**To:** design team
**Subject:** Kick-off, gantry-mounted welding robot arm

Steel fabricators cannot find enough welders for stiffeners and end plates. Integrators want a gantry-mounted welding robot arm that they can set up in one customer's existing hall. We expect to build 40 a year. It is a mid-priced product: cost matters, but a stopped line costs the customer more.

**The work**
- Girders lie in two rows with a 2 m lane between them at floor level. They are loaded from the outer sides, which must stay open.
- Seams lie 1 to 4 m from the lane's centre, on both sides, and 0.5 to 1.2 m above the floor.
- Rows are 11 m long at the first site. Other halls will differ.
- Wire tip within 0.5 mm of the taught seam.
- 6 kg at the tool flange.
- Travel of 0.9 m/s along the rows and 0.2 m/s across them.
- MIG/MAG at up to 500 A, with 1.2 mm wire from 300 kg drums.

**The hall**
- 9.5 m clear between the building's columns, and 6.5 m under the crane.
- Everything that stands on the floor fits a strip 19 m long.
- Installed mass up to 14 t, on an existing slab that is not level.
- 5 to 45 °C, with spatter and grinding dust.
- Three-phase 380 V at 63 A, shielding gas and compressed air arrive at one end of the lane. The customer's fence connects there, and must stop arc and motion through two channels.

**Our shop**
We are steel fabricators with a machine shop. We cannot cut plate longer than 5 m, and any tooling has to pay for itself on 40 sets a year.

Please come back with a layout, the drive sizing and an honest list of weak spots.

The designer's answer:

## What two rows of girders ask for

The robot must serve both sides of a 2 m lane and leave the outer sides open. Three load cases size it:

- saddle, post and arm (estimated 1.0 t) at the beam's end
- the moving gantry (estimated 8.3 t) running into its end stops at 1 m/s
- the arm stretched level with 6 kg on its flange

## One column in the lane

| Layout | At the brief's limits | Verdict |
|---|---|---|
| Portal over both rows | 0.75 m left outside each row for a track; closes the loading sides; two drives to keep in step | out |
| One-sided beam on a turning column | (1.0 t × 3.82 m + 0.95 t × 2.1 m) × g = 57 kN m; lifts one rail with 16 kN; needs another axis | out |
| T-column, beam to both sides | 1.0 t × g × 3.82 m = 37 kN m; both rails stay pressed | chosen |

On a 1,100 mm gauge the loaded rail carries 41 + 37/1.1 = 75 kN, a mean of 19 kN for each of its four blocks. The other keeps 7 kN.

The arm hangs from a fixed post, its base 3,143 mm above the floor. A vertical slide with 1 m of stroke would lift the post's top from 5.76 m to 6.76 m, into the crane. It isn't needed: at the lowest seam the wrist is about 1.4 m below the shoulder. The links reach 780 + 1,061 = 1,841 mm, which leaves about 1.2 m sideways.

## A beam that must not twist

The saddle's load hangs about 1 m in front of the beam's centreline, a torque of 10 kN m. Bending is mild: the saddle stands 1.87 m beyond the last bolted strip, so with the beam's own overhang the chords see 25 kN m × 250 mm / 6.0×10⁸ mm⁴ = 10 N/mm².

The same plates as an open I-section, with both webs laid together, would turn about 8° in free torsion over that length: 10 kN m × 1.87 m / (80 kN/mm² × 1.7×10⁶ mm⁴) = 0.14 rad. So the beam is a box, 540 × 500 mm, of 10 mm plate, with triangular openings in its webs and sixteen 6 mm diaphragms. Webs and chords are butted from two lengths, because 8.5 m exceeds our plate limit. The butts are staggered by 240 mm.

Hollow boxes of 10 and 12 mm plate also keep beam and column within the 14 t.

## A track that grows with the hall

The track is seven equal sections of 2,205.4 mm. That is 234 teeth of a module 3 rack, so the pitch runs on over every joint, and another row length means another number of sections, and a drag chain to match. The rail joints lie 840 and 1,365 mm into a section and the rack joints half-way, so rails and rack bridge the splices. Jack screws in the feet level it on the slab.

At 1 m/s the gantry carries ½ × 8,300 × 1² = 4.2 kJ and the motor's rotor another 1.1 kJ. Two hydraulic absorbers of 3.4 kJ stand at each end. That is enough once the limit switch ahead of them has stopped the drive from pushing on.

## Drives, axis by axis

Needs rest on estimated link masses. Outputs are rated values after losses and gearing limits; they fall off above about two thirds of top speed.

| Axis | Worst need | Motor and gearing | Gives |
|---|---|---|---|
| Along track | 8.3 t × 0.5 m/s² + 1% friction = 5.0 kN | 5.5 kW, 20:1, 90 mm pinion | 7.0 kN |
| Along beam | 0.6 kN | 2 kW, 40:1, same pinion | 7.5 kN |
| J1 | 145 kg m² × 5 rad/s² = 725 N m | 3 kW, 130:1 | 980 N m |
| J2 | 87 kg m × g = 853 N m | 3 kW, 141:1 | 1,070 N m |
| J3 | about 280 N m | 1.5 kW, 121:1 | 410 N m |
| J4 | about 20 N m | 400 W, 70:1 | 60 N m |
| J5 | 6 kg × 0.255 m × g, plus the hand = 18 N m | 200 W, 75:1 | 25 N m |
| J6 | 6 kg × 0.05 m × g = 3 N m | 200 W, 30:1 | 12 N m |

At 1 m/s the track motor turns 3.54 × 20 × 60 = 4,240 rpm, below its 4,500. There 5.5 kW gives only 5.5 kN, and speeding up the rotor takes another 1.1 kN, so the end of the ramp draws on the motor's short-time overload. J1 to J3 use cycloidal reducers, and J4 and J5 strain wave reducers. Each has its own output bearing, so the castings only need seats. Every motor has a brake.

## A wrist built round the torch cable

A torch cable outside the forearm would catch on stiffeners and wind up with J4 and J6. Inside, the 36 mm cable needs a clear way: a guard tube of 51 mm bore through the forearm, an open one-cheek wrist, and a 50 mm bore in the flange.

J6 is therefore driven from the side, by a shaft through the J5 reducer, a bevel pair and a spur pair. A split ring gear takes up the spur play: six springs of 22 N at 33 mm radius give 4.4 N m.

## Pieces at 40 sets a year

| Pieces | Material | Process | What it asks |
|---|---|---|---|
| Column, carriage, beam, saddle | S355 | laser-cut or sawn, welded | seats and joint faces milled after welding |
| Track beams, ties, post | S355 | sawn hollow section | square cuts |
| Troughs, decks, duct | S235 | laser-cut, folded | one thickness per piece, open bends |
| Base, turret | cast iron | sand casting, milling | draft, cores, 3 mm stock |
| Upper arm, elbow, forearm, fork, wrist | aluminium A356 | sand casting, milling | the same; light where it swings |
| Gears | 42CrMo4 | turned, hobbed, hardened | run-out for the hob |
| Flange, sleeve, shaft, cable tube | C45 | turned | seats reached from the ends |
| Torch insulator | phenolic laminate | turned | no screw joins its two sides |

Sand patterns suit 40 castings a year; permanent moulds would not pay.

Motors, reducers, rails, racks, belts, bevel gears, absorbers, drag chains, controller, power source, feeder, torch and sensors are bought.

## Leads and hoses

Supply, gas and air enter at a stand beyond the track's end. They run through a chain of 130 mm bend radius, 5.9 times its largest lead (22 mm). The beam's chain bends at 250 mm, 8.3 times its largest lead (30 mm). Seven leads fill half of the 54 mm bore through J1. Spring balancers hold the slack of wire conduit and welding sleeve.

## Putting it up and keeping it running

1. Level, anchor and splice the track; lay rails and rack; slide the blocks on.
2. Bolt down carriage, column and decks, then the beam, and screw on its rails and rack.
3. Hang saddle and post. Set the axes square and plumb, then ream and dowel the frame's joints.
4. Build wrist, elbow and turret on the bench; lift the complete arm onto the post.
5. Dress the leads, test the stop circuit, set the zeros at the drilled marks, and calibrate. Then measure how far the tip sinks and swings at every half metre of the beam, with the arm folded and stretched, and enter it in the controller's correction table.

Pumps oil the blocks and racks. The cycloidal reducers have grease nipples. The beam's motor comes out through the saddle's side window.

## Check against the brief

The correction for the beam's twist is a table in the controller, and has no shape in the model below. Release waits for its test.

| Target | Verdict |
|---|---|
| Seams 1 to 4 m out, both sides | met: the arm's axis runs to 3.74 m a side, plus its reach |
| Seams 0.5 to 1.2 m high | met: the wrist is 0.7 to 1.4 m below the shoulder, and the links reach from 0.44 to 1.84 m |
| 11 m rows | met: 12.5 m of travel |
| 2 m lane | met: carriage 1.5 m wide |
| 9.5 m bay | met: 8.6 m with the chain's loop |
| 6.5 m height | met: 5.76 m |
| 19 m strip | met: 17.1 m |
| 14 t | met by estimate: 8.3 t moving + 4.2 t fixed = 12.5 t; to be weighed |
| Existing slab, not level | levelled by jack screws, then grouted; to be worked out in each hall: the slab for 75 kN under either rail, the anchors for at least 5.3 kJ / 0.1 m = 53 kN from the end stops |
| 6 kg at the flange | drives: met, for a load centred 150 mm out and 50 mm aside; castings and bearings to be tested |
| 0.9 and 0.2 m/s | met: 1.0 and 0.23 m/s |
| 380 V, 63 A | met: 25 + 12 = 37 kVA, 56 A |
| 500 A, 1.2 mm wire, 300 kg drums | wire and drum met as bought; source and torch are rated 500 A, but their duty cycle and the leads' heating at 45 °C must be worked out |
| Tip within 0.5 mm | missed without correction: the beam's twist alone takes up to 1.7 mm; to be tested with it. From 5 to 45 °C the beam's end also moves 3.74 m × 0.012 mm/(m K) × 40 K = 1.8 mm, which the seam sensor must take up |
| Two-channel stop | provided; to be tested |
| 5 to 45 °C, spatter and dust | to be tested; the track's rails and rack need covers, which the model lacks |
| Plate up to 5 m | met in length: 4.49 m; but each column face is one piece of 4.2 × 3.6 m, which needs very wide plate; if the shop can't get or cut it, the face must be split and butt-welded at the neck |
| Mid price, tooling paid off by 40 sets a year | not costed; patterns to be priced before release |

Weak spots that stay open:

- The beam's twist moves the wire tip by an estimated 1.7 mm at its end, so accuracy depends on calibration. The controller corrects the tip for the saddle's place and the arm's pose, from deflections measured in each hall, which lengthens the setting-up.
- The arm must fold up to pass the column, and the controller must keep the fork off the post.
- Crossing the whole beam takes 7.64 / 0.23 = 33 s, with a drive far stronger than the load needs.
- J6 turns when J5 does, and the controller must correct it. Above 4.4 N m its gear play opens.
- With the torch on, J5 stops at −125°, and at −95° where J6 turns the seam sensor toward the fork.
- The wire conduit can hang over a row at about 1.8 m, where a girder being loaded could catch it. It needs a higher path, with a second hanger.

design.py (build123d, millimetres) builds the pieces and their assembly, and ends with product, the parts list, where each made piece names the folder of its shop programs. Its other words: bodies: what moves as one, the first standing still; joins: how the copies of a body hold; joints: a tree, each at 0 in the pose drawn; stops: copies that meet at the end of a range; couples: gears, screws, belts and cables; springs: their two ends; cables: drawn only; order: each copy with the way it comes from, and how far; show: about six seconds of the product at work; stands: false if it is held, hung or bolted down; mounted: what a wall, door or bench holds; yearly: how many are made in a year; spec: the ratings, loads, sizes and flows of such a product; drives: what moves each axis; tools: tool points with their payload. Part 1 of 7:

FILE: design.py
"""Eight-axis welding station: floor track, T-column, cross beam and a hanging hollow-wrist arm."""

import contextlib
import functools
import math
from bisect import bisect
from itertools import accumulate
from types import SimpleNamespace as Sizes

from build123d import *


# ---- Fasteners. Every screw but the earth screws goes in with thread locker, which also seals the holes that end in grease
PITCH = {3: 0.5, 4: 0.7, 5: 0.8, 6: 1, 8: 1.25, 10: 1.5, 12: 1.75, 16: 2, 18: 1, 20: 2.5, 24: 3}  # M18 is the sensors' fine thread
TAP_DRILL = {3: 2.5, 4: 3.3, 5: 4.2, 6: 5, 8: 6.8, 10: 8.5, 12: 10.2, 16: 14, 18: 17, 20: 17.5, 24: 21}
CLEAR = {3: 3.4, 4: 4.5, 5: 5.5, 6: 6.6, 8: 9, 10: 11, 12: 13.5, 16: 17.5, 20: 22, 24: 26}
HEAD = {3: 5.5, 4: 7, 5: 8.5, 6: 10, 8: 13, 10: 16, 12: 18, 16: 24, 20: 30}  # ISO 4762
HEX_KEY = {3: 2.5, 4: 3, 5: 4, 6: 5, 8: 6, 10: 8, 12: 10, 16: 14, 20: 17}
SPANNER = {8: (13, 5.3, 6.8), 10: (16, 6.4, 8.4), 12: (18, 7.5, 10.8), 16: (24, 10, 14.8), 20: (30, 12.5, 18), 24: (36, 15, 21.5)}  # across flats, bolt head, nut
TOOTHED = {8: (8.4, 15, 0.8), 12: (13, 20.5, 1)}  # DIN 6798 A; they lock, and bite through paint
HEAVY_WASHER = {10: (10.5, 25, 4), 12: (13, 30, 6)}  # DIN 7349, hardened; they spread a screw's full preload on cast aluminium
BUTTON_HEAD = {3: (5.7, 1.65), 4: (7.6, 2.2), 5: (9.5, 2.75), 6: (10.5, 3.3), 8: (14, 4.4)}  # ISO 7380
# DIN 3015-1 pipe clamps, by the diameter of what they grip: the bore is no larger, and the screws close a gap between the halves
PIPE_CLAMPS = {12: Sizes(group="1A", bore=12, length=37, centres=20, high=27, screw_length=40), 20: Sizes(group="3", bore=19, length=50, centres=33, high=36, screw_length=50),
               26: Sizes(group="3", bore=25, length=50, centres=33, high=36, screw_length=50), 46: Sizes(group="6", bore=44.5, length=86, centres=66, high=66, screw_length=80)}
PIPE_CLAMP = Sizes(wide=30, cover=3, gap=0.6, screw=6, thread=13)
LEAD_IN = 0.5  # at the mouth of every seat
FIT, WIDE_FIT = 0.04, 0.1  # come off a pilot's diameter, up to 100 and over
N7, K5, BONDED = 0.01, 0.005, 0.02  # off the bore that grips a bearing's outer ring, on a ground journal, and on a bore whose ring slides in with retaining compound
DRAFT = 1.5
STOCK = 3  # on the machined faces of castings

# ---- Axes of the arm
SHOULDER_OUT, SHOULDER_HEIGHT = 170, 540
UPPER_ARM = 780
ELBOW_OFFSET = 210
FOREARM = 1040
WRIST = 105
POSE = Sizes(y=2796, j1=-14, j2=-47.5, j3=21.5, j4=0, j5=-64, j6=0)
RANGE = Sizes(j1=(-170, 170), j2=(-100, 157), j3=(-90, 80), j4=(-155, 155), j5=(-137, 134), j6=(-220, 220))

# ---- Servo motors with brake and absolute encoder; flanges to the usual 180, 130 and 60 mm patterns
FRAME_180 = dict(flange=180, plate=18, pilot=114.3, nose=4, pcd=200, screw=12, shaft=35, reach=70, key=10, rotor=115, tapped=False)
FRAME_130 = dict(flange=130, plate=12, pilot=110, nose=5, pcd=145, screw=8, shaft=22, reach=50, key=6, rotor=65, tapped=False)
FRAME_60 = dict(flange=60, plate=8, pilot=50, nose=3, pcd=70, screw=5, shaft=11, reach=30, key=4, rotor=30, tapped=True)
MOTOR_5500 = Sizes(**FRAME_180, length=340, watts=5500, torque=35, kg=32, inertia=0.011, top_rpm=4500)  # through 20:1 the carriage is 0.042 kg m2, under four times the rotor
MOTOR_3000 = Sizes(**FRAME_130, length=250, watts=3000, torque=9.5, kg=11.5)
MOTOR_2000 = Sizes(**FRAME_130, length=230, watts=2000, torque=9.5, kg=10)
MOTOR_1500 = Sizes(**FRAME_130, length=210, watts=1500, torque=4.8, kg=7.5)
MOTOR_400 = Sizes(**FRAME_60, length=138, watts=400, torque=1.27, kg=1.7)
MOTOR_200 = Sizes(**{**FRAME_60, "shaft": 9, "key": 3}, length=120, watts=200, torque=0.64, kg=1.3)

# ---- Reducers. z = 0 is the flange's seat; the spigot lies below it, the output face "out" above it
J1_GEAR = Sizes(ratio=36.75, flange=250, thick=22, pcd=230, n=12, screw=10, spigot=200, deep=33, out=40, face=160, out_pcd=124, out_n=8, out_screw=12,
                bore=66, shaft=86, end=110, stub=12, in_pcd=92, in_n=6, in_screw=6, dowel=(10, 20), kg=19.5)
J2_GEAR = Sizes(ratio=141, flange=244, thick=25, pcd=220, n=12, screw=10, spigot=182, deep=30, out=62, face=154, out_pcd=120, out_n=8, out_screw=12,
                bore=0, shaft=36, stub=32, dowel=(10, 20), kg=17.4)
J3_GEAR = Sizes(ratio=121, flange=159, thick=18, pcd=144, n=12, screw=6, spigot=126, deep=20, out=45, face=108, out_pcd=80, out_n=8, out_screw=10,
                bore=0, shaft=34, stub=19, dowel=(10, 20), kg=6.3)
J4_GEAR = Sizes(ratio=50, flange=142, thick=10, pcd=130, n=12, screw=5, spigot=118, deep=36, out=30, face=104, out_pcd=84, out_n=8, out_screw=6,
                bore=56, shaft=64, end=96, stub=8, in_pcd=86, in_n=8, in_screw=4, dowel=(5, 16), kg=3.4)
J5_GEAR = Sizes(ratio=50, flange=95, thick=8, pcd=84, n=12, screw=3, spigot=74, deep=25.5, out=19, face=62, out_pcd=46, out_n=8, out_screw=4,
                bore=21, shaft=26, end=34, stub=6, in_pcd=27.5, in_n=4, in_screw=3, dowel=(5, 16), kg=1.4)
X_GEAR = Sizes(ratio=20, flange=230, thick=18, pcd=270, screw=12, pilot=130, body=160, length=260, shaft=40, reach=94, motor=MOTOR_5500, kg=31)
Y_GEAR = Sizes(ratio=40, flange=170, thick=15, pcd=200, screw=10, pilot=110, body=120, length=170, shaft=40, reach=82, motor=MOTOR_2000, kg=13)

# ---- Gears, belts and bearings in the arm
J1_SPUR = Sizes(module=2, pinion=22, wheel=78, width=22, z=259, recess=106, sink=6.5)
J6_SPUR = Sizes(module=1, pinion=17, wheel=85, width=7)  # the wheel is a scissor gear: springs keep its two halves on opposite flanks of the pinion, and give way to run-out
J6_SPRING = Sizes(n=6, radius=33, wire=0.8, outer=5, coils=6, free=13, fitted=10.6, pocket=(18, 6, 5.4), relief=3, pin=(4, 10))  # wound up by one tooth: 22 N each, 4.5 N m in all
SNAP_RING = Sizes(groove=53.8, slot=1.6, thick=1.5, wide=2.3, play=0.1)  # SW 55
J6_BEVEL = Sizes(module=1, pinion=20, wheel=30, width=6, backlash=0.015, shim=0.2)  # a ground pair, shimmed to its mounting distances
BACKLASH = 0.06  # of the module, on each gear
BELT = Sizes(pitch=3, width=9, back=0.8, land=0.4, tooth=1.1, face=10.4, rim=1.2, hub=(19, 7.5))  # HTD 3M
WRIST_MOTOR_X, WRIST_MOTOR_Z = (825, 733.5), 106
J4_BELT = Sizes(small=64, large=90, centres=113.3, x=70.4, slot=3)
J5_BELT = Sizes(small=32, large=48, centres=math.hypot(FOREARM - WRIST_MOTOR_X[0], WRIST_MOTOR_Z), motor_x=WRIST_MOTOR_X[0], y=-135, hub_side=1)
J6_BELT = Sizes(small=20, large=80, centres=math.hypot(FOREARM - WRIST_MOTOR_X[1], WRIST_MOTOR_Z), motor_x=WRIST_MOTOR_X[1], y=-150, hub_side=-1)
TUBE_BEARING, FLANGE_BEARING, PINION_BEARING, SHAFT_BEARING = (70, 90, 10, 78), (70, 100, 13, 84), (8, 22, 7, 12.5), (6, 15, 5, 8.9)  # bore, outside, width, inner ring
STOP = Sizes(d=32, length=30, screw=20, stud=24, j1_radius=157, j2_radius=140, j3_radius=98, spare=1.2)  # steel pins sleeved in polyurethane, which meet cast lugs; spare: degrees past the range
LUG = Sizes(corner=5, gap=4, j1_thick=18, j2=(134, 147), j3=(90, 98), angle=25)
MARK = Sizes(d=2.5, deep=2)  # two drilled dots stand in line when an axis is at zero
CLIP_HOLE = Sizes(screw=6, thread=7, arm=(33, -118, 658), elbow=(65, -55), fork=(684, -48))  # spare tapped holes for the user's cable clips
GREASE = Sizes(screw=6, thread=8, j1=(-20, 80), j2=(84, -15), j3_y=-43)  # each cycloidal reducer has a nipple and a vent plug

# ---- Base; z runs from the mounting face along J1
BASE = Sizes(foot=396, foot_thick=28, corner=34, bolts=330, screw=20, radius=191, top=178, wall=11, deck=156, boss=190, boss_top=185,
             box_back=-335, box_width=190, box_top=172, window=(136, 104), window_z=90, dowel=(12, 40), dowel_at=(130, 180))
PANEL = Sizes(size=(176, 144), thick=6, screws=(156, 124), screw=5, cutout=(35, 82), plug_x=44, plug_screws=(32, 103), plug_screw=4, gasket=2, squeeze=0.3)
BOARD = Sizes(size=(100, 36), thick=1.6, holes=(92, 26), screw=3, standoff=12, cell=(-18, -5), pegs=((2.75, 6), (49.23, -6)), peg=2.64)
J1_TUBE = Sizes(d=60, wall=3, collar=(68, 3), end=304)

# ---- Turret
TURRET = Sizes(lip=215, lip_from=185, lip_to=226, radius=188, wall=10, drum_top=322, top=422, near=158, far=-108, seat=222, chamber=286, floor=300, pad=306,
               hub=137, ear=145, ear_far=-58, ear_near=22, recess=121, motor_y=10, pinion_room=60, pinion_floor=253, bar_x=-12, bar_y=162, bar_screws=(352, 394), clamp_x=-82, clamp_z=385,
               drains=((-80, 130), (-120, 100), (-130, -86), (-60, -145), (60, -145)), gate=(30, 206))
CHIN = [(224, -140, 182, -150, 170, 2, 0), (322, -110, 226, -114, 163, 2.4, 0), (420, -10, 272, -82, 150, 2.8, 0), (480, 26, 297, -64, 92, 3.5, 0), (545, 34, 309, -52, 16, 4, 0)]
J1_MOTOR_X = -J1_SPUR.module * (J1_SPUR.pinion + J1_SPUR.wheel) / 2
J1_SEAL, J6_SEAL = (60, 80, 8), (55, 70, 8)
GRIP = Sizes(size=(56, 116, 30), screws=(-12, 48), screw=6, sunk=10,
             leads={"J1 power": (-19, -7, 11), "J2 power": (-1, -21, 11), "power trunk": (14, -9, 20),
                    "J1 encoder": (-13, -18, 7), "J2 encoder": (-5, -5, 7), "signal trunk": (7, 14, 22), "scanner": (-15, 10, 16)})  # x, y, diameter; they fill half of the cable tube
PACK = Sizes(sleeve=46, wrist=20, lead=6, sensor=8, switch=4)  # the two grey sleeves; the black one to the wrist, with four motor leads, the seam sensor's and the collision switch's
HOLDER_RING = Sizes(at=(0, -90, 14), tilt=45, bore=45, outside=60, long=30, sleeve=25)  # the sleeve starts so far before the ring's middle

# ---- Upper arm; z runs from J2 to J3
ARM = Sizes(inner=-114, floor=-120, bolt_face=-142, outer=-216, parting=-162, wall=8, plugs=(285, 455), plug_x=-10, plug=28, pad=(92, 62), lugs=((69, 420), (62, 580)), lug_screw=6)
RATING_PLATE = (70, 44, 0.8)
ARM_HUBS = [Sizes(z=0, radius=128, mouth=160, cover=196, pcd=180, gear=J2_GEAR), Sizes(z=UPPER_ARM, radius=96, mouth=112, cover=148, pcd=132, gear=J3_GEAR)]
ARM_ROWS = [(z, -half, half, -210, -118, 5, ARM.parting) for z, half in ((20, 118), (130, 98), (220, 83), (330, 72), (480, 63), (620, 58), (700, 66), (765, 84))]
HUB_COVER = Sizes(thick=3, screw=5, n=6)

# ---- Elbow housing, forearm and fork; x runs along J4 from under J3
ELBOW = Sizes(parting=-42, seat=ARM.floor + J3_GEAR.out, motor_y=-30, radius=106, barrel=77, wall=9, back=52, room_floor=85, motor_x=95, case=85, lobe=63,
              room=70, lobe_room=52, end_float=0.5, flange=164, flange_from=245, front=288, gear_seat=262, pad=-118, pad_screws=(-70, -35, 0), pad_y=-52, cover_thick=3, cover_screw=4, clamp=(135, -80, 44))
J4_MOTOR_ANGLE = -42
J4_MOTOR = (J4_BELT.centres * math.cos(math.radians(J4_MOTOR_ANGLE)), J4_BELT.centres * math.sin(math.radians(J4_MOTOR_ANGLE)))
DRIVE_TUBE = Sizes(d=74, wall=3, bore=58, start=72, nip=0.2, solid=28, flange=6, rim=102, lip=3, pcd=64, n=6, screw=3)  # nip: the pulley clamps the bearing before it meets the tube
GUARD = Sizes(d=55, wall=2, start=42, end=718, bush=(60, 68, 2, 10))  # the torch cable alone runs in it, from the elbow to the fork's mouth
DIAPHRAGM = Sizes(thick=6, squeeze=1, grip=0.5, slot_z=36)
TUBE = Sizes(start=ELBOW.gear_seat + J4_GEAR.out, end=672, radius=66, wall=7, floor=15, flange=144, corner=26, thick=16, bolts=112, screw=8, pilot=112, recess=9, ties=(425, 600),
             entry=505, entry_d=25)
FORK = Sizes(parting=-86, inner=-80, outer=-122, wall=8, radius=58, ring_end=718, bore=92, box=(682, 878, 58, 158), box_face=55, window=64,
             seat=-95, plugs=((745, 108), (964, 4)), plug_d=21, fixture=((745, 0), (966, 28), (905, 84)), tie=(930, 44, 27), girth=(-68.2, 71.5))
MOTOR_PLATE = Sizes(size=(87, 64), thick=3, screws=(75, 44), screw=4, slot=4)
BELT_COVER = Sizes(depth=48, wall=4.5, screw=4, screws=[(700, 149), (850, 149), (700, 55), (880, -1), (960, 97), (1083, -23)])

# ---- Wrist body and flange; x runs along J6 from the wrist's centre
HAND = Sizes(radius=60, back=-78, floor=-68, face=-32, top=34, end=87, nip=0.1, chamber=58, cable=56, gear_room=92, gear_floor=52, step=(74, 47), cap=32, bearings=(29, 50),
             gear_x=53, cover=110, cover_pcd=96, cover_angles=range(70, 155, 14), cover_thick=2.5, ring_pcd=109, ring_n=8, ring_thick=14)
PINION_Y = -J6_SPUR.module * (J6_SPUR.pinion + J6_SPUR.wheel) / 2
SLEEVE = Sizes(d=20, nose=23, sunk=4, flange=(36, 3), bore=12, start=-68, shoulder=FORK.seat + J5_GEAR.out, end=-142)
J6_SHAFT = Sizes(start=-61.5, end=-164, waist=7.5, pinion_start=7.5)
PINION_PIN, WHEEL_PIN, PULLEY_PIN = Sizes(d=2, length=12, at=18), Sizes(d=2.5, length=14, at=14.3), Sizes(d=2, length=18, at=10)  # from a bevel gear's apex, or the belt's middle
SHAFT_SHIM, PINION_SHIM, PINION_SPACER = (9, 15, J6_BEVEL.shim), (15, 21, 0.5), (8.1, 12, HAND.bearings[1] - HAND.bearings[0] - 2 * PINION_BEARING[2])
FLANGE = Sizes(d=80, bore=50, pcd=65, n=6, screw=5, thread=11, dowel=(5, 16), dowel_angle=30, gear_pcd=63, gear_screw=4, gear_sunk=8, pilot=4)
INSULATOR = Sizes(d=88, thick=22, bore=44, pilots=(7, 4), sunk=10, pcd=70, screw=6, insert=(10, 12), dowel_angle=150)
TORCH = Sizes(mount=88, ear=8, mount_end=110, body=62, body_end=190, nut=44, nut_end=230, neck=22, straight=455, radius=60, bend=45, tip=110, nozzle=26, thread=36)
SENSOR = Sizes(x=56, z=140, size=(112, 56, 112), sheet=4, screws=(70, 36), screw=5)
FEEDER = Sizes(x=-222, size=(214, 116, 160), z=-70, bracket_thick=8, screws=(150, 70), screw=8, thread=20, inlet=(22, 18), stubs=((-30, -62), (28, -62), (30, 48)), stub=(26, 66))
HOSE_BRACKET = Sizes(y=-24, thick=6, root=(-150, -96), foot=50, screws=(34, 17), screw_y=9, screw=6, clamps=((16, -326, 160), (-112, -262, 55)))  # clamps: x, z and heading
SCANNER = Sizes(bar=(50, 12, 335, 750), x=10, z=702, size=(330, 112, 84), screws=(680, 730), screw=8, thread=16)

# ---- Track
RACK = Sizes(module=3, teeth=30, back=26, width=30, hole=14, screw=8, sink=9, seat=30, set_back=5, x_screws=12, y_pitch=175, hub=(62, 18), end_screw=16, end_plate=(50, 12), play=1.5)
X_TEETH, Y_TEETH = 234, 223  # in a length of rack; rails, seats and track sections are as long, so that all sections are drilled alike
X_LENGTH, Y_LENGTH = (round(teeth * math.pi * RACK.module, 2) for teeth in (X_TEETH, Y_TEETH))
DATUM, PAD, PAD_EDGE = 5, 10, 10  # the edge that milling leaves on the seats of rails, racks and blocks; the blocks' pads, and the width of their edge
FACING, STRIP = 5, 10  # the frame's bolted joints are faced after welding and left bare: the stock for that, and the height of the faced strips on which the large plates meet
FRAME_DOWEL = (20, 40)  # in the joints of carriage, column, beam and post; reamed through both sides once the axes are square and plumb
DOWEL_GRIP = FRAME_DOWEL[0] - 0.03  # the hole in the last plate that a dowel enters, which keeps it
TRACK = Sizes(sections=7, length=X_LENGTH, start=-4170, x=520, beam=(200, 300, 8), splice=(290, 300, 15), splice_bolts=(250, 180), bolt=16, tie=(100, 100, 5), tie_z=95, tie_y=700,
              foot=(380, 160, 25), foot_y=850, foot_bolts=310, anchor=20, jack=(16, 50), stop=(290, 485, 25), buffer_z=445, dowel=(16, 30))
X_RAIL = Sizes(length=TRACK.length, width=45, height=38, pitch=105, screw=12, sink=17, seat=(70, 30), high=60, gap=9.5, block=(171, 120, 86, 22), holes=(80, 100), tap=12, kg_m=10.4, kg=3.7)
X_RAIL_ENDS = {"X short end rail": 840, "X long end rail": X_LENGTH - 840}  # one starts the left rail and one the right, and half a length the rack: all bridge the splices, and no two joints lie abreast
X_RACK_PITCH = X_LENGTH / RACK.x_screws
X_RAIL_X, X_BLOCKS = 550, (-1000, -200, 200, 1000)  # two blocks share the load under each side of the column
PINION_RADIUS = RACK.module * RACK.teeth / 2
X_PITCH_LINE = -444
BUFFER = Sizes(d=75, length=50, screw=12, stud=37)
ABSORBER = Sizes(body=64, behind=170, flange=(100, 16), screws=(70, 70), screw=12, rod=20, head=(60, 20), stroke=100, length=140)  # two take the 4 kJ of the carriage at full speed, at 0.6 g
BRUSH = Sizes(d=16, length=55, screw=10, stud=15, beside=160)  # oils a rack
LIMIT = Sizes(screw=18, length=80, gap=3, flag=(30, 60), track_flag=130, beam_flag=150)  # inductive switches and the bars that they see
X_CHAIN = Sizes(at=230, width=200, high=60, link=110, radius=130, run=5260, reach=1890, level=330, rise=276, end=-1140, trough=(2195, 232, 130), overhang=500)  # 470 longer than the stroke and the absorbers ask
GLIDE = Sizes(pitch=500, sections=(3, 4, 5), slot=10)  # past the fixed end the upper run glides on these bars
CHAIN = Sizes(band=14, floor=3, play=0.5, screw=6, ear_screw=5, ear=10.5, end=130, tip=40, holes=(70, 110), sheet=6, way=150, way_at=100, oval=(0.44, 0.25))  # oval: half axes of a link's side piece, as parts of its length and height
FEED = Sizes(size=(250, 180, 150), screws=(200, 220), screw=8, at=(-180, 50), earth=(-180, -150), button=(175, -125))  # the hall's supply ends here
STAND = Sizes(x=330, beyond=900, post=1470, plate=(660, 420, 12), z=1300)  # past the far end of the track, where neither carriage nor arm reaches
EARTH = Sizes(screw=8, lug=2, track=(0, 60), column=(-40, 620), saddle=(-260, 330))

# ---- Carriage and column
TRACK_TOP = TRACK.foot[2] + TRACK.beam[1]
RAIL_Z = TRACK_TOP + X_RAIL.seat[1]
CARRIAGE = Sizes(size=(1500, 2560), thick=25, z=RAIL_Z + X_RAIL.high + PAD, opening=(760, 600), opening_y=760, well=(1040, 600), bolt_x=690, bolt_y=(130, 520, 850, 1180), bolt=24,
                 sensors=(470, 1150), pump=(400, 120), oil_way=(280, 120, 60), strip=(2420, 80), bearer=(2420, 50))
COLUMN = Sizes(width=1100, depth=650, lip=10, thick=12, foot=CARRIAGE.z + 2 * (CARRIAGE.thick + STRIP), top=4130, foot_half=720, foot_flare=1400, neck=3340, cheek=(870, 3830), wing=(2100, 4070),
               hole=150, hole_x=230, first_row=1300, pitch=450, rows=7, wing_holes=((1000, 4030), (1270, 4030)), wing_hole=70, window=(320, 160), window_rows=(1, 2, 3, 4), window_up=8,
               door=(406, 440), door_z=845, port=60, port_z=1305, eye=(-40, 3380, 30), diaphragms=(1525, 1975, 2425, 2875, 3325), manhole=(760, 380), cable_hole=(130, 620))
GUSSET = Sizes(x=520, land=75, heel=40, notch=235, toe=1230, top=1520, bracket=[(400, COLUMN.foot), (560, 790), (800, 900)])
HEAD_PLATE = Sizes(outline=[(2120, 400, 20), (900, 400), (760, 510, 20)], thick=25, rib_x=560, rib=(180, 330), bolt=24, cable_way=(160, 120, 20))
HEAD_STRIP, WING_STRIP = Sizes(size=(980, 100), x=(220, 680), bolt_y=440), Sizes(size=(784, 100), x=(1300, 1950), bolt_y=365, dowel_y=160)  # they lie across the beam
DECK = Sizes(thick=6, side=80, lip=55, bolt_down=50, bolt=12)
FRONT_DECK = Sizes(top=875, y=(-1130, -335), bolts=(-490, -830), cable_hole=(285, -390, 60))
REAR_DECK = Sizes(top=990, y=(335, 1560), bolts=(430, 740), cable_hole=(130, 800, 150))
CHAIN_STOOL = Sizes(size=(300, 120), thick=10)
SIGN = Sizes(size=(1090, 325), deep=40, thick=2, z=3200, screws=(900, 220), screw=8, spacer=25)
DUCT = Sizes(width=200, deep=120, thick=4, x=440, z=(1300, 3900), screws=(-1050, 0, 1050), screw=8, lid=36, lid_screws=(-1220, -65, 640, 1170), lid_screw=4, lid_down=26, lid_slot=3,
             clip=(80, 60, 2))
HANGER = Sizes(z=3480, plate=(130, 130, 6), screws=(104, 104), screw=8, tube=(80, 80, 4), reach=140, hook=110, on_post=(-65, 5050))
BALANCER = Sizes(d=112, wide=62, drop=112, screw=10)
SLEEVE_BALANCER = Sizes(d=146, wide=80, drop=130, screw=10)
WELDER = Sizes(size=(300, 660, 810), at=(285, -765), feet=(220, 520), screw=10, bezel=60, cooler=300,
               side_screws=((-230, 735), (-250, 545), (-250, 60), (40, 325), (300, 735), (300, 545), (300, 60)))
DRUM = Sizes(d=600, high=770, cone=370, at=(-192, -805), ring=(605, 3, 25))
CABINET = Sizes(size=(760, 570, 760), at=(135, 1270), feet=(560, 420), screw=10, plinth=110, filter=(400, 190), filter_x=70, filter_z=(250, 610))
PENDANT = Sizes(size=(280, 200, 50), at=(175, 70), screws=(120, 80), screw=5, thread=10)  # on the stand
PUMP = Sizes(size=(110, 150, 240), screws=(80, 200), screw=8)
CLEANER = Sizes(size=(250, 300, 190), z=1500, screws=(280, 200), screw=8)
STOP_BUTTON = Sizes(at=(-215, 1250), box=68, high=53, screws=(40, 84), screw=4)

# ---- Beam, saddle and post
BEAM = Sizes(length=8500, high=500, deep=540, thick=10, lip=5, z=COLUMN.top + 2 * (HEAD_PLATE.thick + STRIP), triangle=(290, 190), triangle_z=225, pitch=480, triangles=17, hatch=(160, 130), hatch_x=3650, butt=240,
             diaphragm_x=180, diaphragm_thick=6, rails=(60, 390), rack=460, stop=(400, 200, 20), stop_y=-210, stop_bolts=(160, 120), bolt_y=-120, bolt=16)
Y_RAIL = Sizes(length=Y_LENGTH, width=34, height=29, pitch=80, screw=8, sink=12, seat=(60, 25), high=48, gap=7.5, block=(138, 100, 68, 18), holes=(62, 82), tap=10, kg_m=6.3, kg=2.1)
Y_RAIL_Y = -BEAM.deep / 2 - Y_RAIL.seat[1]
SADDLE = Sizes(size=(760, 960), thick=25, z=BEAM.z + 490, y=Y_RAIL_Y - Y_RAIL.high - PAD, blocks=280, deep=660, side_x=150, side_thick=12, window=(480, 780), front=(440, 20), bolt_x=190, bolt_pitch=170,
               bolt=16, dowel_z=340, hatch=230, sensor_x=330, arm=(140, 840, 20), lid_z=456, pump_y=150, oil_way=(0, -185, 60), vent=(50, 26), vent_x=(230, 300), vent_z=(210, 270, 330, 390))
POST = Sizes(tube=(300, 300, 10), top=5750, foot=(450, 22), foot_stock=3, cap=6)
CLAMP = Sizes(cables=((26, 20), (20, 95), (PACK.sleeve, -90)), z=(4000, 4300), conduit=12, conduit_z=3950)  # on the post: diameter and place
ARM_Y = SADDLE.y - SADDLE.thick - SADDLE.deep - 2 * SADDLE.front[1] - POST.tube[1] / 2
ARM_Z = 3143
Y_CHAIN = Sizes(at=425, floor=215, width=250, high=75, link=125, radius=250, run=3500, reach=700, level=0, rise=0, end=POSE.y, trough=(2790, 290, 60))  # behind the beam; it carries itself
TROUGH_BRACKET = Sizes(size=(290, 120), toe=25, x=(1200, 2160, 3600))


# ======== Features that many pieces share

UP, DOWN = (Align.CENTER, Align.CENTER, Align.MIN), (Align.CENTER, Align.CENTER, Align.MAX)
PX, NX, PY, NY, PZ, NZ = (1, 0, 0), (-1, 0, 0), (0, 1, 0), (0, -1, 0), (0, 0, 1), (0, 0, -1)
SLOPE = math.tan(math.radians(DRAFT))
ALONG_Z = Plane(origin=(0, 0, 0), x_dir=PZ, z_dir=PY)  # for bodies whose rows run along z


def facing(way, x=0, y=0, z=0):
    """A place whose z axis points that way."""
    return Plane(origin=(x, y, z), x_dir=PY if way[0] else PX, z_dir=way).location


def polar(radius, angle):
    return radius * math.cos(math.radians(angle)), radius * math.sin(math.radians(angle))


def circle_of(n, pcd, start=None):
    """A bolt circle that straddles the axes."""
    return [Pos(*polar(pcd / 2, 360 * k / n + (180 / n if start is None else start))) for k in range(n)]


def corners(w, h):
    return [Pos(a * w / 2, b * h / 2) for a in (-1, 1) for b in (-1, 1)]


def row_of(length, pitch):
    n = round(length / pitch)
    return [(k - (n - 1) / 2) * pitch for k in range(n)]


def pilot_radius(bore):
    return (bore - (FIT if bore <= 100 else WIDE_FIT)) / 2


def spread(place, pattern):
    return [place * p for p in pattern]


def drill(places, d, depth):
    with Locations(*places):
        Cylinder(d / 2, depth, align=DOWN, mode=Mode.SUBTRACT)


def slots(places, d, depth, travel):
    """Each along its place's x."""
    with BuildSketch(*(Plane(place) for place in places)) as outline:
        SlotCenterToCenter(travel, d)
    extrude(outline.sketch, amount=-depth, mode=Mode.SUBTRACT)


def tap(places, d, depth):
    """Blind threads; the core hole goes three pitches deeper."""
    drill(places, d, depth)
    drill(places, TAP_DRILL[d], depth + 3 * PITCH[d])


def seat(place, d, depth):
    """A bore with a lead-in."""
    drill([place], d, depth)
    with Locations(place):
        Cone(d / 2, d / 2 + LEAD_IN, LEAD_IN, align=DOWN, mode=Mode.SUBTRACT)


def mark(*places):
    drill([place * Pos(0, 0, 1) for place in places], MARK.d, MARK.deep + 1)


def face_off(place, d, height=20):
    """Takes the casting's stock off a round pad."""
    with Locations(place):
        Cylinder(d / 2, height, align=UP, mode=Mode.SUBTRACT)


def rounded(*points):
    """An outline through corners (x, y) or (x, y, radius)."""
    face = Face(Wire.make_polygon([p[:2] for p in points]))
    for x, y, radius in (p for p in points if len(p) == 3):
        face = face.fillet_2d(radius, [face.vertices().sort_by_distance((x, y, 0))[0]])
    return face if face.normal_at().Z > 0 else -face


def wrap(*circles):
    """The outline of a belt laid anticlockwise round circles (x, y, radius); a negative radius is a hollow."""
    normals = [math.atan2(b[1] - a[1], b[0] - a[0]) - math.acos((a[2] - b[2]) / math.dist(a[:2], b[:2])) for a, b in zip(circles, circles[1:] + circles[:1])]
    on = lambda c, angle: (c[0] + c[2] * math.cos(angle), c[1] + c[2] * math.sin(angle))
    edges = []
    for k, c in enumerate(circles):
        come, go = normals[k - 1], normals[k]
        turn = (go - come) % math.tau if c[2] > 0 else -((come - go) % math.tau)
        edges += [Edge.make_three_point_arc(on(c, come), on(c, come + turn / 2), on(c, go)), Edge.make_line(on(c, go), on(circles[(k + 1) % len(circles)], go))]
    return Face(Wire(edges))


def grown(circles, by):
    return [(x, y, r + by) for x, y, r in circles]


def box_circles(x0, x1, y0, y1, r):
    return [(x0 + r, y0 + r, r), (x1 - r, y0 + r, r), (x1 - r, y1 - r, r), (x0 + r, y1 - r, r)]


def drafted(circles, parting, low, high, edge=0, plane=Plane.XZ, angle=DRAFT):
    """A cast block on an outline in x and z: widest at y = parting, drafted toward y = low and y = high, with its edges rounded there."""
    levels = sorted({low, parting, high})
    block = Solid.make_loft([plane.offset(-y) * wrap(*grown(circles, -abs(y - parting) * math.tan(math.radians(angle)))).outer_wire() for y in levels], ruled=True)
    for end, radius, k in zip((low, high), edge if isinstance(edge, tuple) else (edge, edge), (-1, 0)):
        if radius and end != parting:
            block = block.fillet(radius, block.faces().sort_by(Axis((0, 0, 0), plane.z_dir))[k].edges())
    return block


def turned(profile, place=Location()):
    """A solid of revolution from (radius, z) or (radius, z, fillet) corners."""
    return place * Solid.revolve(Plane.XZ * rounded(*profile), 360, Axis.Z)


def section(x, y0, y1, z0, z1, n, mid, slope):
    """The outline across X at x: y0 to y1 wide at height mid, z0 to z1 high. n: 2 is an ellipse, 6 nearly square."""
    y, half, edges = (y0 + y1) / 2, (y1 - y0) / 2, []
    for high in (z1 - mid, z0 - mid):
        lean = min(slope * abs(high), 0.6 * half)
        turns = [k * math.pi / 400 for k in range(401)]
        rise = [abs(math.sin(t)) ** (2 / n) if 0 < k < 400 else 0 for k, t in enumerate(turns)]
        fine = [Vector(x, y + (half - lean * r) * math.copysign(abs(math.cos(t)) ** (2 / n), math.cos(t)), mid + high * r) for t, r in zip(turns, rise)]
        run = [0, *accumulate((b - a).length for a, b in zip(fine, fine[1:]))]
        spots = [(bisect(run, s := run[-1] * k / 12) - 1, s) for k in range(1, 12)]
        points = [fine[0], *(fine[i] + (fine[i + 1] - fine[i]) * ((s - run[i]) / (run[i + 1] - run[i])) for i, s in spots), fine[-1]]
        ways = [Vector(0, -lean, way * high).normalized() * (run[-1] / 12) for way in (1, -1)]
        edges.append(Edge.make_spline(points, ways, parameters=list(range(13)), scale=False))
    return Wire(edges)


def even(rows, count=14):
    """Rows at even steps, on curves that pass through the given ones and never overshoot them."""
    steps = [b[0] - a[0] for a, b in zip(rows, rows[1:])]
    rates = [[(v - u) / h for u, v in zip(a, b)] for a, b, h in zip(rows, rows[1:], steps)]
    slopes = [rates[0], *([2 * p * q / (p + q) if p * q > 0 else 0 for p, q in zip(a, b)] for a, b in zip(rates, rates[1:])), rates[-1]]
    out = []
    for i in range(count):
        s, k = i * sum(steps) / (count - 1), 0
        while k < len(steps) - 1 and s > steps[k]:
            s, k = s - steps[k], k + 1
        t, h = s / steps[k], steps[k]
        out.append([(1 + 2 * t) * (1 - t) ** 2 * a + t * (1 - t) ** 2 * h * p + t * t * (3 - 2 * t) * b + t * t * (t - 1) * h * q
                    for a, b, p, q in zip(rows[k], rows[k + 1], slopes[k], slopes[k + 1])])
    return out


def body(rows, wall=0):
    """A smooth solid along z through rows (z, x0, x1, y0, y1, fullness, parting); with a wall, the room inside it."""
    rows = [(z, x0 + wall, x1 - wall, y0 + wall, y1 - wall, n, mid) for z, x0, x1, y0, y1, n, mid in rows]
    return Solid.make_loft([ALONG_Z * section(*row, 1.5 * SLOPE) for row in even(rows)])


def flank(module, teeth, radius, backlash=BACKLASH):
    """Half the angle that a 20 degree involute tooth takes at that radius."""
    involute = lambda r: math.tan(a := math.acos(min(module * teeth / 2 * math.cos(math.radians(20)) / r, 1))) - a
    return (math.pi / 2 - backlash) / teeth + involute(module * teeth / 2) - involute(radius)


def gear_outline(module, teeth):
    tip, root = module * (teeth / 2 + 1), module * (teeth / 2 - 1.25)
    low = max(root, module * teeth / 2 * math.cos(math.radians(20)))
    at = lambda k, side, r: polar(r, 360 * k / teeth + side * math.degrees(flank(module, teeth, r)))
    edges = []
    for k in range(teeth):
        for side in (-1, 1):
            edges.append(Edge.make_three_point_arc(at(k, side, low), at(k, side, (low + tip) / 2), at(k, side, tip)))
            if low > root:
                edges.append(Edge.make_line(at(k, side, root), at(k, side, low)))
        edges.append(Edge.make_three_point_arc(at(k, -1, tip), polar(tip, 360 * k / teeth), at(k, 1, tip)))
        edges.append(Edge.make_line(at(k, 1, root), at(k + 1, -1, root)))
    return Face(Wire(edges))


def tip_radius(module, teeth):
    return module * (teeth / 2 + 1)


def keyway_top(shaft, key):
    return shaft / 2 + 0.45 * key


def keyway(shaft, key):
    """A keyway to DIN 6885 through the whole hub, toward +x."""
    Box(keyway_top(shaft, key), key, 400, align=(Align.MIN, Align.CENTER, Align.CENTER), mode=Mode.SUBTRACT)


def pierce(places, d):
    """Round holes in a sketch."""
    with Locations(*places):
        Circle(d / 2, mode=Mode.SUBTRACT)


def window(places, w, h, r):
    with Locations(*places):
        RectangleRounded(w, h, r, mode=Mode.SUBTRACT)


def mirrored(points):
    """The points, then their images in x = 0 in the opposite order."""
    return [*points, *((-p[0], *p[1:]) for p in reversed(points))]


def tube_section(w, h, wall):
    """Cold-formed hollow section to EN 10219."""
    with BuildSketch() as outline:
        RectangleRounded(w, h, 2 * wall)
        RectangleRounded(w - 2 * wall, h - 2 * wall, wall, mode=Mode.SUBTRACT)
    return outline.sketch


def folded(w, h, thick, flanges):
    """Sheet on z = 0, w by h over its outside, with flanges {direction in degrees: height} folded up."""
    bend = 2.5 * thick
    x1, y1, x0, y0 = (sign * (half - bend * (a in flanges)) for a, sign, half in ((0, 1, w / 2), (90, 1, h / 2), (180, -1, w / 2), (270, -1, h / 2)))
    with BuildPart() as sheet:
        add(Solid.make_box(x1 - x0, y1 - y0, thick, Plane((x0, y0, 0))))
        for angle, high in flanges.items():
            edge, start, end = {0: (x1, y0, y1), 90: (y1, -x1, -x0), 180: (-x0, -y1, -y0), 270: (-y0, x0, x1)}[angle]
            with BuildSketch(Plane(Rot(0, 0, angle) * facing(NY, edge, end, bend))):
                Circle(bend)
                Circle(bend - thick, mode=Mode.SUBTRACT)
                Rectangle(bend, bend, align=(Align.MIN, Align.MAX), mode=Mode.INTERSECT)
                with Locations((bend, 0)):
                    Rectangle(thick, high - bend, align=(Align.MAX, Align.MIN))
            extrude(amount=end - start)
    return sheet.part


# ======== Standard parts. A screw's origin is under its head


def socket(across, top, depth):
    with BuildSketch() as hexagon:
        RegularPolygon(across / 2, 6, major_radius=False)
    extrude(Plane.XY.offset(top) * hexagon.sketch, amount=-depth, mode=Mode.SUBTRACT)


def make_cap_screw(d, length):
    with BuildPart() as screw:
        add(turned([(0, -length), (0.4 * d, -length), (d / 2, 0.1 * d - length), (d / 2, 0), (HEAD[d] / 2, 0), (HEAD[d] / 2, d), (0, d)]))
        socket(HEX_KEY[d], d, 0.55 * d)
    return screw.part


def make_button_screw(d, length):
    head, high = BUTTON_HEAD[d]
    with BuildPart() as screw:
        add(turned([(0, -length), (d / 2, -length), (d / 2, 0), (head / 2, 0), (head / 2, 0.2 * high), (0.36 * head, 0.75 * high), (0.22 * head, high), (0, high)]))
        socket(0.6 * d, high, 0.6 * high)
    return screw.part


def make_set_screw(d, length):
    with BuildPart() as screw:
        add(turned([(0, -length), (0.35 * d, -length), (d / 2, 0.15 * d - length), (d / 2, 0), (0, 0)]))
        socket(d / 2, 0, 0.4 * length)
    return screw.part


def make_bolt(d, length):
    across, high, _ = SPANNER[d]
    with BuildPart() as bolt:
        with BuildSketch():
            RegularPolygon(across / 2, 6, major_radius=False)
        extrude(amount=high)
        Cylinder(d / 2, length, align=DOWN)
    return bolt.part


def make_nut(d):
    across, _, high = SPANNER[d]
    with BuildPart() as nut:
        with BuildSketch():
            RegularPolygon(across / 2, 6, major_radius=False)
            Circle(d / 2, mode=Mode.SUBTRACT)
        extrude(amount=high)
    return nut.part


def make_ring(bore, outside, width):
    """A washer, or one ring of a bearing."""
    with BuildPart() as ring:
        with BuildSketch():
            Circle(outside / 2)
            Circle(bore / 2, mode=Mode.SUBTRACT)
        extrude(amount=width)
    return ring.part


def make_inner_ring(bearing):
    return make_ring(bearing[0], bearing[3], bearing[2])


def make_outer_ring(bearing):
    return make_ring(bearing[3] + 0.2, bearing[1], bearing[2])


def make_pin(d, length):
    with BuildPart() as pin:
        Cylinder(d / 2, length, align=UP)
        chamfer(pin.edges().filter_by(GeomType.CIRCLE), 0.1 * d)
    return pin.part


def make_spring_pin(d, length):
    """Slotted, to ISO 8752; about its middle."""
    with BuildPart() as tube:
        Cylinder(d / 2, length)
        chamfer(tube.edges().filter_by(GeomType.CIRCLE), 0.08 * d)
        Cylinder(0.3 * d, length, mode=Mode.SUBTRACT)
        Box(d, 0.1, length, align=(Align.MIN, Align.CENTER, Align.CENTER), mode=Mode.SUBTRACT)
    return tube.part


def make_snap_ring():
    s = SNAP_RING
    with BuildPart() as ring:
        add(make_ring(s.groove, s.groove + 2 * s.wide, s.thick))
        Box(s.groove, 2 * s.wide, s.thick, align=(Align.MIN, Align.CENTER, Align.MIN), mode=Mode.SUBTRACT)
    return ring.part


def make_grease_nipple():
    """DIN 71412 A, M6."""
    with BuildPart() as nipple:
        with BuildSketch():
            RegularPolygon(3.5, 6, major_radius=False)
        extrude(amount=3)
        add(turned([(0, -5.5), (2.4, -5.5), (3, -4.9), (3, 3), (2.45, 4.4), (2.45, 5.8), (3.25, 6.8), (3.25, 7.9), (1.6, 10.5), (0, 10.5)]))
        drill([facing(NZ, z=-5.5)], 2.5, 8.5)
    return nipple.part


def make_standoff():
    with BuildPart() as standoff:
        with BuildSketch():
            RegularPolygon(2.75, 6, major_radius=False)
        extrude(amount=BOARD.standoff)
        Cylinder(1.5, 6, align=DOWN)
        drill([Pos(0, 0, BOARD.standoff)], 3, 7)
    return standoff.part


def make_o_ring(gear):
    with BuildPart() as ring:
        Torus((gear.spigot - 5) / 2 + 1.5, 1.5)
    return ring.part


def make_shaft_seal(bore, outside, width):
    with BuildPart() as seal:
        add(turned([(bore / 2 + 2, 0), (outside / 2, 0), (outside / 2, width), (outside / 2 - 2, width), (outside / 2 - 2, 2), (bore / 2 + 4, 2), (bore / 2 + 3, width - 1), (bore / 2 + 1, width - 1),
                    (bore / 2 - 0.3, width - 2.5), (bore / 2 + 2, 2)]))
    return seal.part


def make_plug(d, length, bore=0):
    """Rubber, 0.4 over its hole; with a bore, a grommet."""
    r = d / 2 + 0.2
    with BuildPart() as plug:
        add(turned([(bore / 2, 2), (d / 2 + 2, 2, 1), (d / 2 + 2, 0), (r, 0), (r, 1 - length), (r - 0.8, -length), (r - 2, -length), (r - 2, 0), (bore / 2, 0)]))
    return plug.part


def make_grommet(d, wall=COLUMN.thick):
    return make_plug(d, wall + 2, d - 5)


def grip_holes():
    return [Pos(GRIP.screws[0], side * GRIP.screws[1]) for side in (-1, 1)]


def make_cable_grip():
    """Split, with rubber inserts; it bridges the mouth of the cable tube."""
    high = GRIP.size[2]
    with BuildPart() as grip:
        Box(*GRIP.size, align=UP)
        drill([facing(NZ)], J1_TUBE.d + 6, J1_TUBE.end - TURRET.floor + 3)
        for x, y, d in GRIP.leads.values():
            drill([Pos(x, y, high)], d, high)
        drill(spread(Pos(0, 0, high), grip_holes()), CLEAR[GRIP.screw], high)
        drill(spread(Pos(0, 0, high), grip_holes()), HEAD[GRIP.screw] + 1, GRIP.sunk)
    return grip.part


def make_earth_lug():
    """Its lead leaves along +x."""
    with BuildPart() as lug:
        with BuildSketch():
            with Locations((6, 0)):
                SlotOverall(28, 16)
            Circle(4.2, mode=Mode.SUBTRACT)
        extrude(amount=EARTH.lug)
        with Locations(EARTH_LEAD):
            Cylinder(4.2, 20, align=DOWN)
    return lug.part


EARTH_LEAD = facing(PX, 35, 0, 4.5)


def make_switch_nut():
    with BuildPart() as nut:
        with BuildSketch():
            RegularPolygon(12, 6, major_radius=False)
            Circle(LIMIT.screw / 2, mode=Mode.SUBTRACT)
        extrude(amount=4)
    return nut.part


def make_edge_ring():
    """Rubber; one covers each mouth of the guard tube."""
    inside, outside = GUARD.d / 2 - GUARD.wall, GUARD.d / 2 - 0.6
    with BuildPart() as ring:
        add(turned([(inside, 0), (inside, -3, 1.5), (outside + 3, -3, 1.5), (outside + 3, 4), (outside, 4), (outside, 0)]))
    return ring.part


def make_guard_bush():
    """Its flange lies on z = 0."""
    outside, flange, thick, length = GUARD.bush
    with BuildPart() as bush:
        add(turned([(GUARD.d / 2 + 0.05, thick), (flange / 2, thick), (flange / 2, 0), (outside / 2 + 0.02, 0), (outside / 2 + 0.02, thick - length), (GUARD.d / 2 + 0.05, thick - length)]))
    return bush.part


def make_rating_plate():
    with BuildPart() as plate:
        with BuildSketch():
            RectangleRounded(*RATING_PLATE[:2], 3)
        extrude(amount=RATING_PLATE[2])
    return plate.part


def clamp_holes(d):
    return [Pos(0, side * PIPE_CLAMPS[d].centres / 2) for side in (-1, 1)]


def make_pipe_clamp(d):
    """Both halves and the steel cover plate; the cable runs along x."""
    c, p = PIPE_CLAMPS[d], PIPE_CLAMP
    with BuildPart() as clamp:
        with BuildSketch():
            RectangleRounded(p.wide, c.length, 3)
        extrude(amount=c.high)
        with Locations((0, 0, c.high / 2)):
            Box(p.wide, c.length, p.gap, mode=Mode.SUBTRACT)
        with BuildSketch():  # the cover plate; within its outline the gap is left undrawn
            RectangleRounded(p.wide - 1, c.length - 2, 3)
        extrude(amount=c.high + p.cover)
        drill([facing(PX, p.wide / 2, 0, c.high / 2)], c.bore, p.wide)
        drill(spread(Pos(0, 0, c.high + p.cover), clamp_holes(d)), CLEAR[p.screw], c.high + p.cover)
    return clamp.part


def make_buffer(buffer):
    """A stop pin or buffer on its stud."""
    with BuildPart() as stop:
        add(turned([(0, -buffer.stud), (buffer.screw / 2, -buffer.stud), (buffer.screw / 2, 0), (buffer.d / 2, 0), (buffer.d / 2, buffer.length, 2), (0, buffer.length)]))
    return stop.part


def make_absorber():
    """Hydraulic, with its rod out; its flange stands on z = 0."""
    a, (flange, thick), (head, high) = ABSORBER, ABSORBER.flange, ABSORBER.head
    with BuildPart() as absorber:
        with BuildSketch():
            RectangleRounded(flange, flange, 8)
            pierce(corners(*a.screws), CLEAR[a.screw])
        extrude(amount=thick)
        Cylinder(a.body / 2, a.behind, align=DOWN)
        add(turned([(0, thick), (a.rod / 2, thick), (a.rod / 2, a.length - high), (head / 2, a.length - high), (head / 2, a.length, 3), (0, a.length)]))
    return absorber.part


def make_duct_clip():
    """Its screw is at the origin, and it reaches along +x."""
    long, wide, thick = DUCT.clip
    with BuildPart() as clip:
        with BuildSketch():
            with Locations((long / 2 - 12, 0)):
                RectangleRounded(long, wide, 5)
            Circle(CLEAR[DUCT.lid_screw] / 2, mode=Mode.SUBTRACT)
        extrude(amount=thick)
        with Locations((long / 2, 0, thick)):
            Box(long / 2, wide / 2, 6, align=UP)
    return clip.part


PACK_GIRTH, FOREARM_GIRTH = ([(0, 0, TUBE.radius), (TUBE.radius + d / 2, 0, d / 2)] for d in (PACK.wrist, PACK.sensor))
FORK_GIRTH = [*box_circles(FORK.outer - BELT_COVER.depth, FORK.inner, *FORK.girth, 0.5), (FORK.outer - BELT_COVER.depth - PACK.sensor / 2, 0, PACK.sensor / 2)]


def make_cable_tie(circles):
    """Round a link and a cable, which is the last of the circles."""
    x, y, radius = circles[-1]
    with BuildPart() as tie:
        extrude(wrap(*grown(circles, 1.5)), amount=7.6, dir=PZ)
        extrude(wrap(*circles), amount=7.6, dir=PZ, mode=Mode.SUBTRACT)
        with Locations((x + math.copysign(radius + 4, x), y, 3.8)):
            Box(7, 10, 11)
    return tie.part


# ======== Drive units. A motor's flange is z = 0, and its shaft points to -z. Flanges and covers that close a gear room are bedded in liquid gasket

PLAY = 0.2  # between the parts of a unit


def key(shaft, width, low, high):
    with Locations((0, 0, low)):
        Box(keyway_top(shaft, width) - 0.2, width - FIT, high - low, align=(Align.MIN, Align.CENTER, Align.MIN))


def rotor_profile(m, play=0):
    collar, drum = m.shaft / 2 + 4 + play, m.rotor / 2 + play
    return [(collar, -m.nose - 1), (collar, m.plate + 8 - play), (drum, m.plate + 8 - play), (drum, 0.5 * m.length + play), (0, 0.5 * m.length + play)]


def motor_plugs(m):
    """Where the power lead and the lead of encoder and brake leave."""
    if m.tapped:
        return [facing(PZ, 0.3 * m.flange, y, m.length) for y in (-8, 8)]
    return [facing(PX, m.flange / 2 + 52, 0, 0.66 * m.length), facing(PX, m.flange / 2 + 22, 0, 0.92 * m.length)]

def make_motor(m):
    stator_end, across = 0.84 * m.length, (1.28 * m.flange if m.tapped else m.pcd - HEAD[m.screw] - 3)
    with BuildPart() as motor:
        with BuildSketch():
            RectangleRounded(m.flange, m.flange, 0.09 * m.flange)
        extrude(amount=m.plate)
        Cylinder(pilot_radius(m.pilot), m.nose, align=DOWN)
        # stator, brake and encoder cap, with a seam between each
        for start, end, less in ((m.plate, 0.55 * m.length, 2), (0, stator_end, 5), (0.55 * m.length + 1.5, stator_end - 1.5, 2), (stator_end, m.length, 0.14 * m.flange)):
            with BuildSketch(Plane.XY.offset(start)):
                Rectangle(m.flange - less, m.flange - less)
                Rectangle(across - less + 2, across - less + 2, rotation=45, mode=Mode.INTERSECT)
            extrude(amount=end - start)
        chamfer(motor.faces().sort_by(Axis.Z)[-1].edges(), 0.025 * m.flange)
        if not m.tapped:
            drill([Pos(0, 0, m.length)], 0.5 * m.flange, 1.5)
            drill(spread(Pos(0, 0, m.length), circle_of(4, 0.78 * m.flange)), 8, 3)  # the cap's screws
            with Locations(facing(NX, 1 - m.flange / 2, 0, 0.7 * m.length)):  # rating plate
                Box(0.4 * m.flange, 0.2 * m.length, 0.8, align=UP)
            for plug, d in zip(motor_plugs(m), (32, 22)):
                add(turned([(0, 0), (d / 2 - 4, 0), (d / 2, -5), (d / 2, -20), (d / 2 + 3, -20), (d / 2 + 3, -28), (d / 2, -28), (d / 2, -60), (0, -60)], plug))
        add(turned([(0, -m.nose - 1), *rotor_profile(m, PLAY)]), mode=Mode.SUBTRACT)
        drill(spread(Pos(0, 0, m.plate), motor_holes(m)), m.screw if m.tapped else CLEAR[m.screw], m.plate)
    return motor.part


def make_rotor(m):
    with BuildPart() as rotor:
        add(turned([(0, -m.reach), (m.shaft / 2 - LEAD_IN, -m.reach), (m.shaft / 2, LEAD_IN - m.reach), (m.shaft / 2, -m.nose - 1), *rotor_profile(m)]))
        key(m.shaft, m.key, 2 - m.reach, -m.nose - 4)
        if m is MOTOR_400:
            drill([facing(NZ, z=-m.reach)], 4, 12)
    return rotor.part


def output_profile(g, play=0):
    face, back = pilot_radius(g.face) + play, 4 - g.deep - play
    return [(face, g.out), (face, -2 + play), (face + 3, -2 + play), (face + 3, -8 - play), (face, -8 - play), (face, back)]


def input_profile(g, play=0):
    """From the input's inner end back to the reducer's rear face."""
    shaft, top = g.shaft / 2 + play, g.out - 8 + play
    return [(shaft, top), (shaft, -2 + play), (shaft + 2, -2 + play), (shaft + 2, -8 - play), (shaft, -8 - play), (shaft, -g.deep - PLAY)]


def make_reducer_case(g):
    spigot = pilot_radius(g.spigot)
    with BuildPart() as case:
        add(turned([(0, -g.deep), (spigot - 1, -g.deep), (spigot, 1 - g.deep), (spigot, 0), (g.flange / 2, 0), (g.flange / 2, g.thick), (0, g.thick)]))
        if g in CYCLOIDAL:  # the O-ring's groove
            add(turned([(g.spigot / 2 - 2.5, -12), (g.spigot, -12), (g.spigot, -8), (g.spigot / 2 - 2.5, -8)]), mode=Mode.SUBTRACT)
        add(turned([(0, g.out), *output_profile(g, PLAY), (0, 4 - g.deep - PLAY)]), mode=Mode.SUBTRACT)
        drill([Pos(0, 0, 0)], g.shaft + 2 * PLAY, g.deep)
        drill(spread(Pos(0, 0, g.thick), flange_holes(g)), CLEAR[g.screw], g.thick)
    return case.part


def make_reducer_output(g):
    with BuildPart() as output:
        add(turned([(g.bore / 2, g.out), *output_profile(g), (g.bore / 2, 4 - g.deep)]))
        add(turned([(0, g.out - 8 + PLAY), *input_profile(g, PLAY), (0, -g.deep - PLAY)]), mode=Mode.SUBTRACT)
        drill(spread(Pos(0, 0, g.out), output_holes(g)), g.out_screw, 2 * g.out_screw)
        drill([Pos(0, 0, g.out) * output_dowel(g)], g.dowel[0], g.dowel[1] / 2)
    return output.part


def input_face(g):
    return facing(NZ, z=-g.deep - g.stub)


def input_holes(g):
    return circle_of(g.in_n, g.in_pcd)


def make_reducer_input(g):
    """A hollow shaft with a tapped flange, or a sleeve that is keyed to the motor's shaft."""
    end, back, m = (g.end - FIT if g.bore else g.shaft + 2) / 2, -g.deep - g.stub, MOTOR_3000
    with BuildPart() as shaft:
        add(turned([(g.bore / 2, g.out - 8), *input_profile(g), (end, -g.deep - PLAY), (end, back), (g.bore / 2, back)]))
        if g.bore:
            drill(spread(input_face(g), input_holes(g)), g.in_screw, input_thread(g))
        else:
            seat(input_face(g), m.shaft, m.reach - m.nose)
            with Locations(input_face(g)):
                Box(keyway_top(m.shaft, m.key), m.key, m.reach - m.nose, align=(Align.MIN, Align.CENTER, Align.MAX), mode=Mode.SUBTRACT)
    return shaft.part


def input_thread(g):
    return g.stub - PLAY


def gearbox_profiles(g, play=0):
    """Output shaft and input coupling of a planetary gearbox, inside its case."""
    neck, carrier, coupling, split = g.shaft / 2 + 4 + play, 0.35 * g.body + play, g.motor.shaft / 2 + 12 + play, g.length - g.motor.reach - 12
    return ([(neck, -14), (neck, 20 - play), (carrier, 20 - play), (carrier, split + play), (0, split + play)],
            [(0, split + PLAY), (coupling + 3, split + PLAY), (coupling + 3, split + 20 + play), (coupling, split + 20 + play), (coupling, g.length - g.motor.nose - 1 + play), (0, g.length - g.motor.nose - 1 + play)])


def make_gearbox_case(g):
    m, top = g.motor, Pos(0, 0, g.length)
    with BuildPart() as case:
        with BuildSketch():
            RectangleRounded(g.flange, g.flange, 14)
        extrude(amount=g.thick)
        Cylinder(pilot_radius(g.pilot), 10, align=DOWN)
        Cylinder(g.body / 2, g.length, align=UP)
        with BuildSketch(top):
            Rectangle(m.flange, m.flange)
            Circle(m.pcd / 2 + m.screw + 2, mode=Mode.INTERSECT)
        extrude(amount=-40)
        output, coupling = gearbox_profiles(g, PLAY)
        add(turned([(0, -14), *output]), mode=Mode.SUBTRACT)
        add(turned(coupling), mode=Mode.SUBTRACT)
        seat(top, m.pilot, m.nose + 2)
        drill(spread(top, motor_holes(m)), m.screw, 2 * m.screw)
        drill(spread(Pos(0, 0, g.thick), circle_of(4, g.pcd)), CLEAR[g.screw], g.thick)
    return case.part


def make_gearbox_output(g):
    shoulder = RACK.width + RACK.hub[1] - g.reach - 1
    with BuildPart() as output:
        add(turned([(0, -g.reach), (g.shaft / 2, -g.reach), (g.shaft / 2, shoulder), (g.shaft / 2 + 4, shoulder), *gearbox_profiles(g)[0][1:]]))
        key(g.shaft, 12, 2 - g.reach, shoulder - 3)
        drill([facing(NZ, z=-g.reach)], RACK.end_screw, 2 * RACK.end_screw)
    return output.part


def make_gearbox_input(g):
    m, mouth = g.motor, Pos(0, 0, g.length - g.motor.nose - 1)
    with BuildPart() as coupling:
        add(turned(gearbox_profiles(g)[1]))
        seat(mouth, m.shaft, m.reach - m.nose)
        with Locations(mouth):
            Box(keyway_top(m.shaft, m.key), m.key, m.reach - m.nose, align=(Align.MIN, Align.CENTER, Align.MAX), mode=Mode.SUBTRACT)
    return coupling.part


CYCLOIDAL = (J1_GEAR, J2_GEAR, J3_GEAR)


def make_rack(length, pitch):
    """Along x, up to its pitch line y = 0; its teeth and the pinion's are left undrawn"""
    holes = [Pos(x, -RACK.hole, RACK.width) for x in row_of(length, pitch)]
    with BuildPart() as rack:
        Box(length, RACK.back, RACK.width, align=(Align.CENTER, Align.MAX, Align.MIN))
        drill(holes, CLEAR[RACK.screw], RACK.width)
        drill(holes, HEAD[RACK.screw] + 1, RACK.sink)
    return rack.part


def make_rack_pinion():
    with BuildPart() as pinion:
        Cylinder(PINION_RADIUS - 0.1, RACK.width, align=UP)
        Cylinder(RACK.hub[0] / 2, RACK.width + RACK.hub[1], align=UP)
        seat(Pos(0, 0, RACK.width + RACK.hub[1]), X_GEAR.shaft, 60)
        keyway(X_GEAR.shaft, 12)
    return pinion.part


def rail_section(r, play=0):
    w, waist, h = r.width / 2 + play, 0.37 * r.width + play, r.height
    return Plane.YZ * rounded(*mirrored([(w, -play), (w, 0.45 * h), (waist, 0.58 * h), (waist, 0.68 * h), (w, 0.8 * h), (w, h + play)]))


def make_rail(r, length):
    holes = [Pos(x, 0, r.height) for x in row_of(length, r.pitch)]
    with BuildPart() as rail:
        extrude(rail_section(r), amount=length / 2, both=True)
        drill(holes, CLEAR[r.screw], r.height)
        drill(holes, HEAD[r.screw] + 1.5, r.sink)
    return rail.part


def block_holes(r):
    return spread(Pos(0, 0, r.high), corners(*r.holes))


def make_block(r):
    length, width, waist, flange = r.block
    with BuildPart() as block:
        with Locations((0, 0, r.high)):
            Box(0.76 * length, width, flange, align=DOWN)
        with Locations((0, 0, r.gap)):
            Box(length, waist, r.high - r.gap - 2, align=UP)
        extrude(rail_section(r, 0.1), amount=length / 2, both=True, mode=Mode.SUBTRACT)
        drill(block_holes(r), r.tap, flange)
    return block.part


def belt_run(b):
    """Pitch radii, centre distance, the runs' slant and their length."""
    small, large, centres = b.small * BELT.pitch / math.tau, b.large * BELT.pitch / math.tau, b.centres
    slant = math.asin((large - small) / centres)
    return small, large, centres, slant, centres * math.cos(slant)


def belt_teeth(b):
    small, large, _, slant, run = belt_run(b)
    return round((2 * run + small * (math.pi - 2 * slant) + large * (math.pi + 2 * slant)) / BELT.pitch)
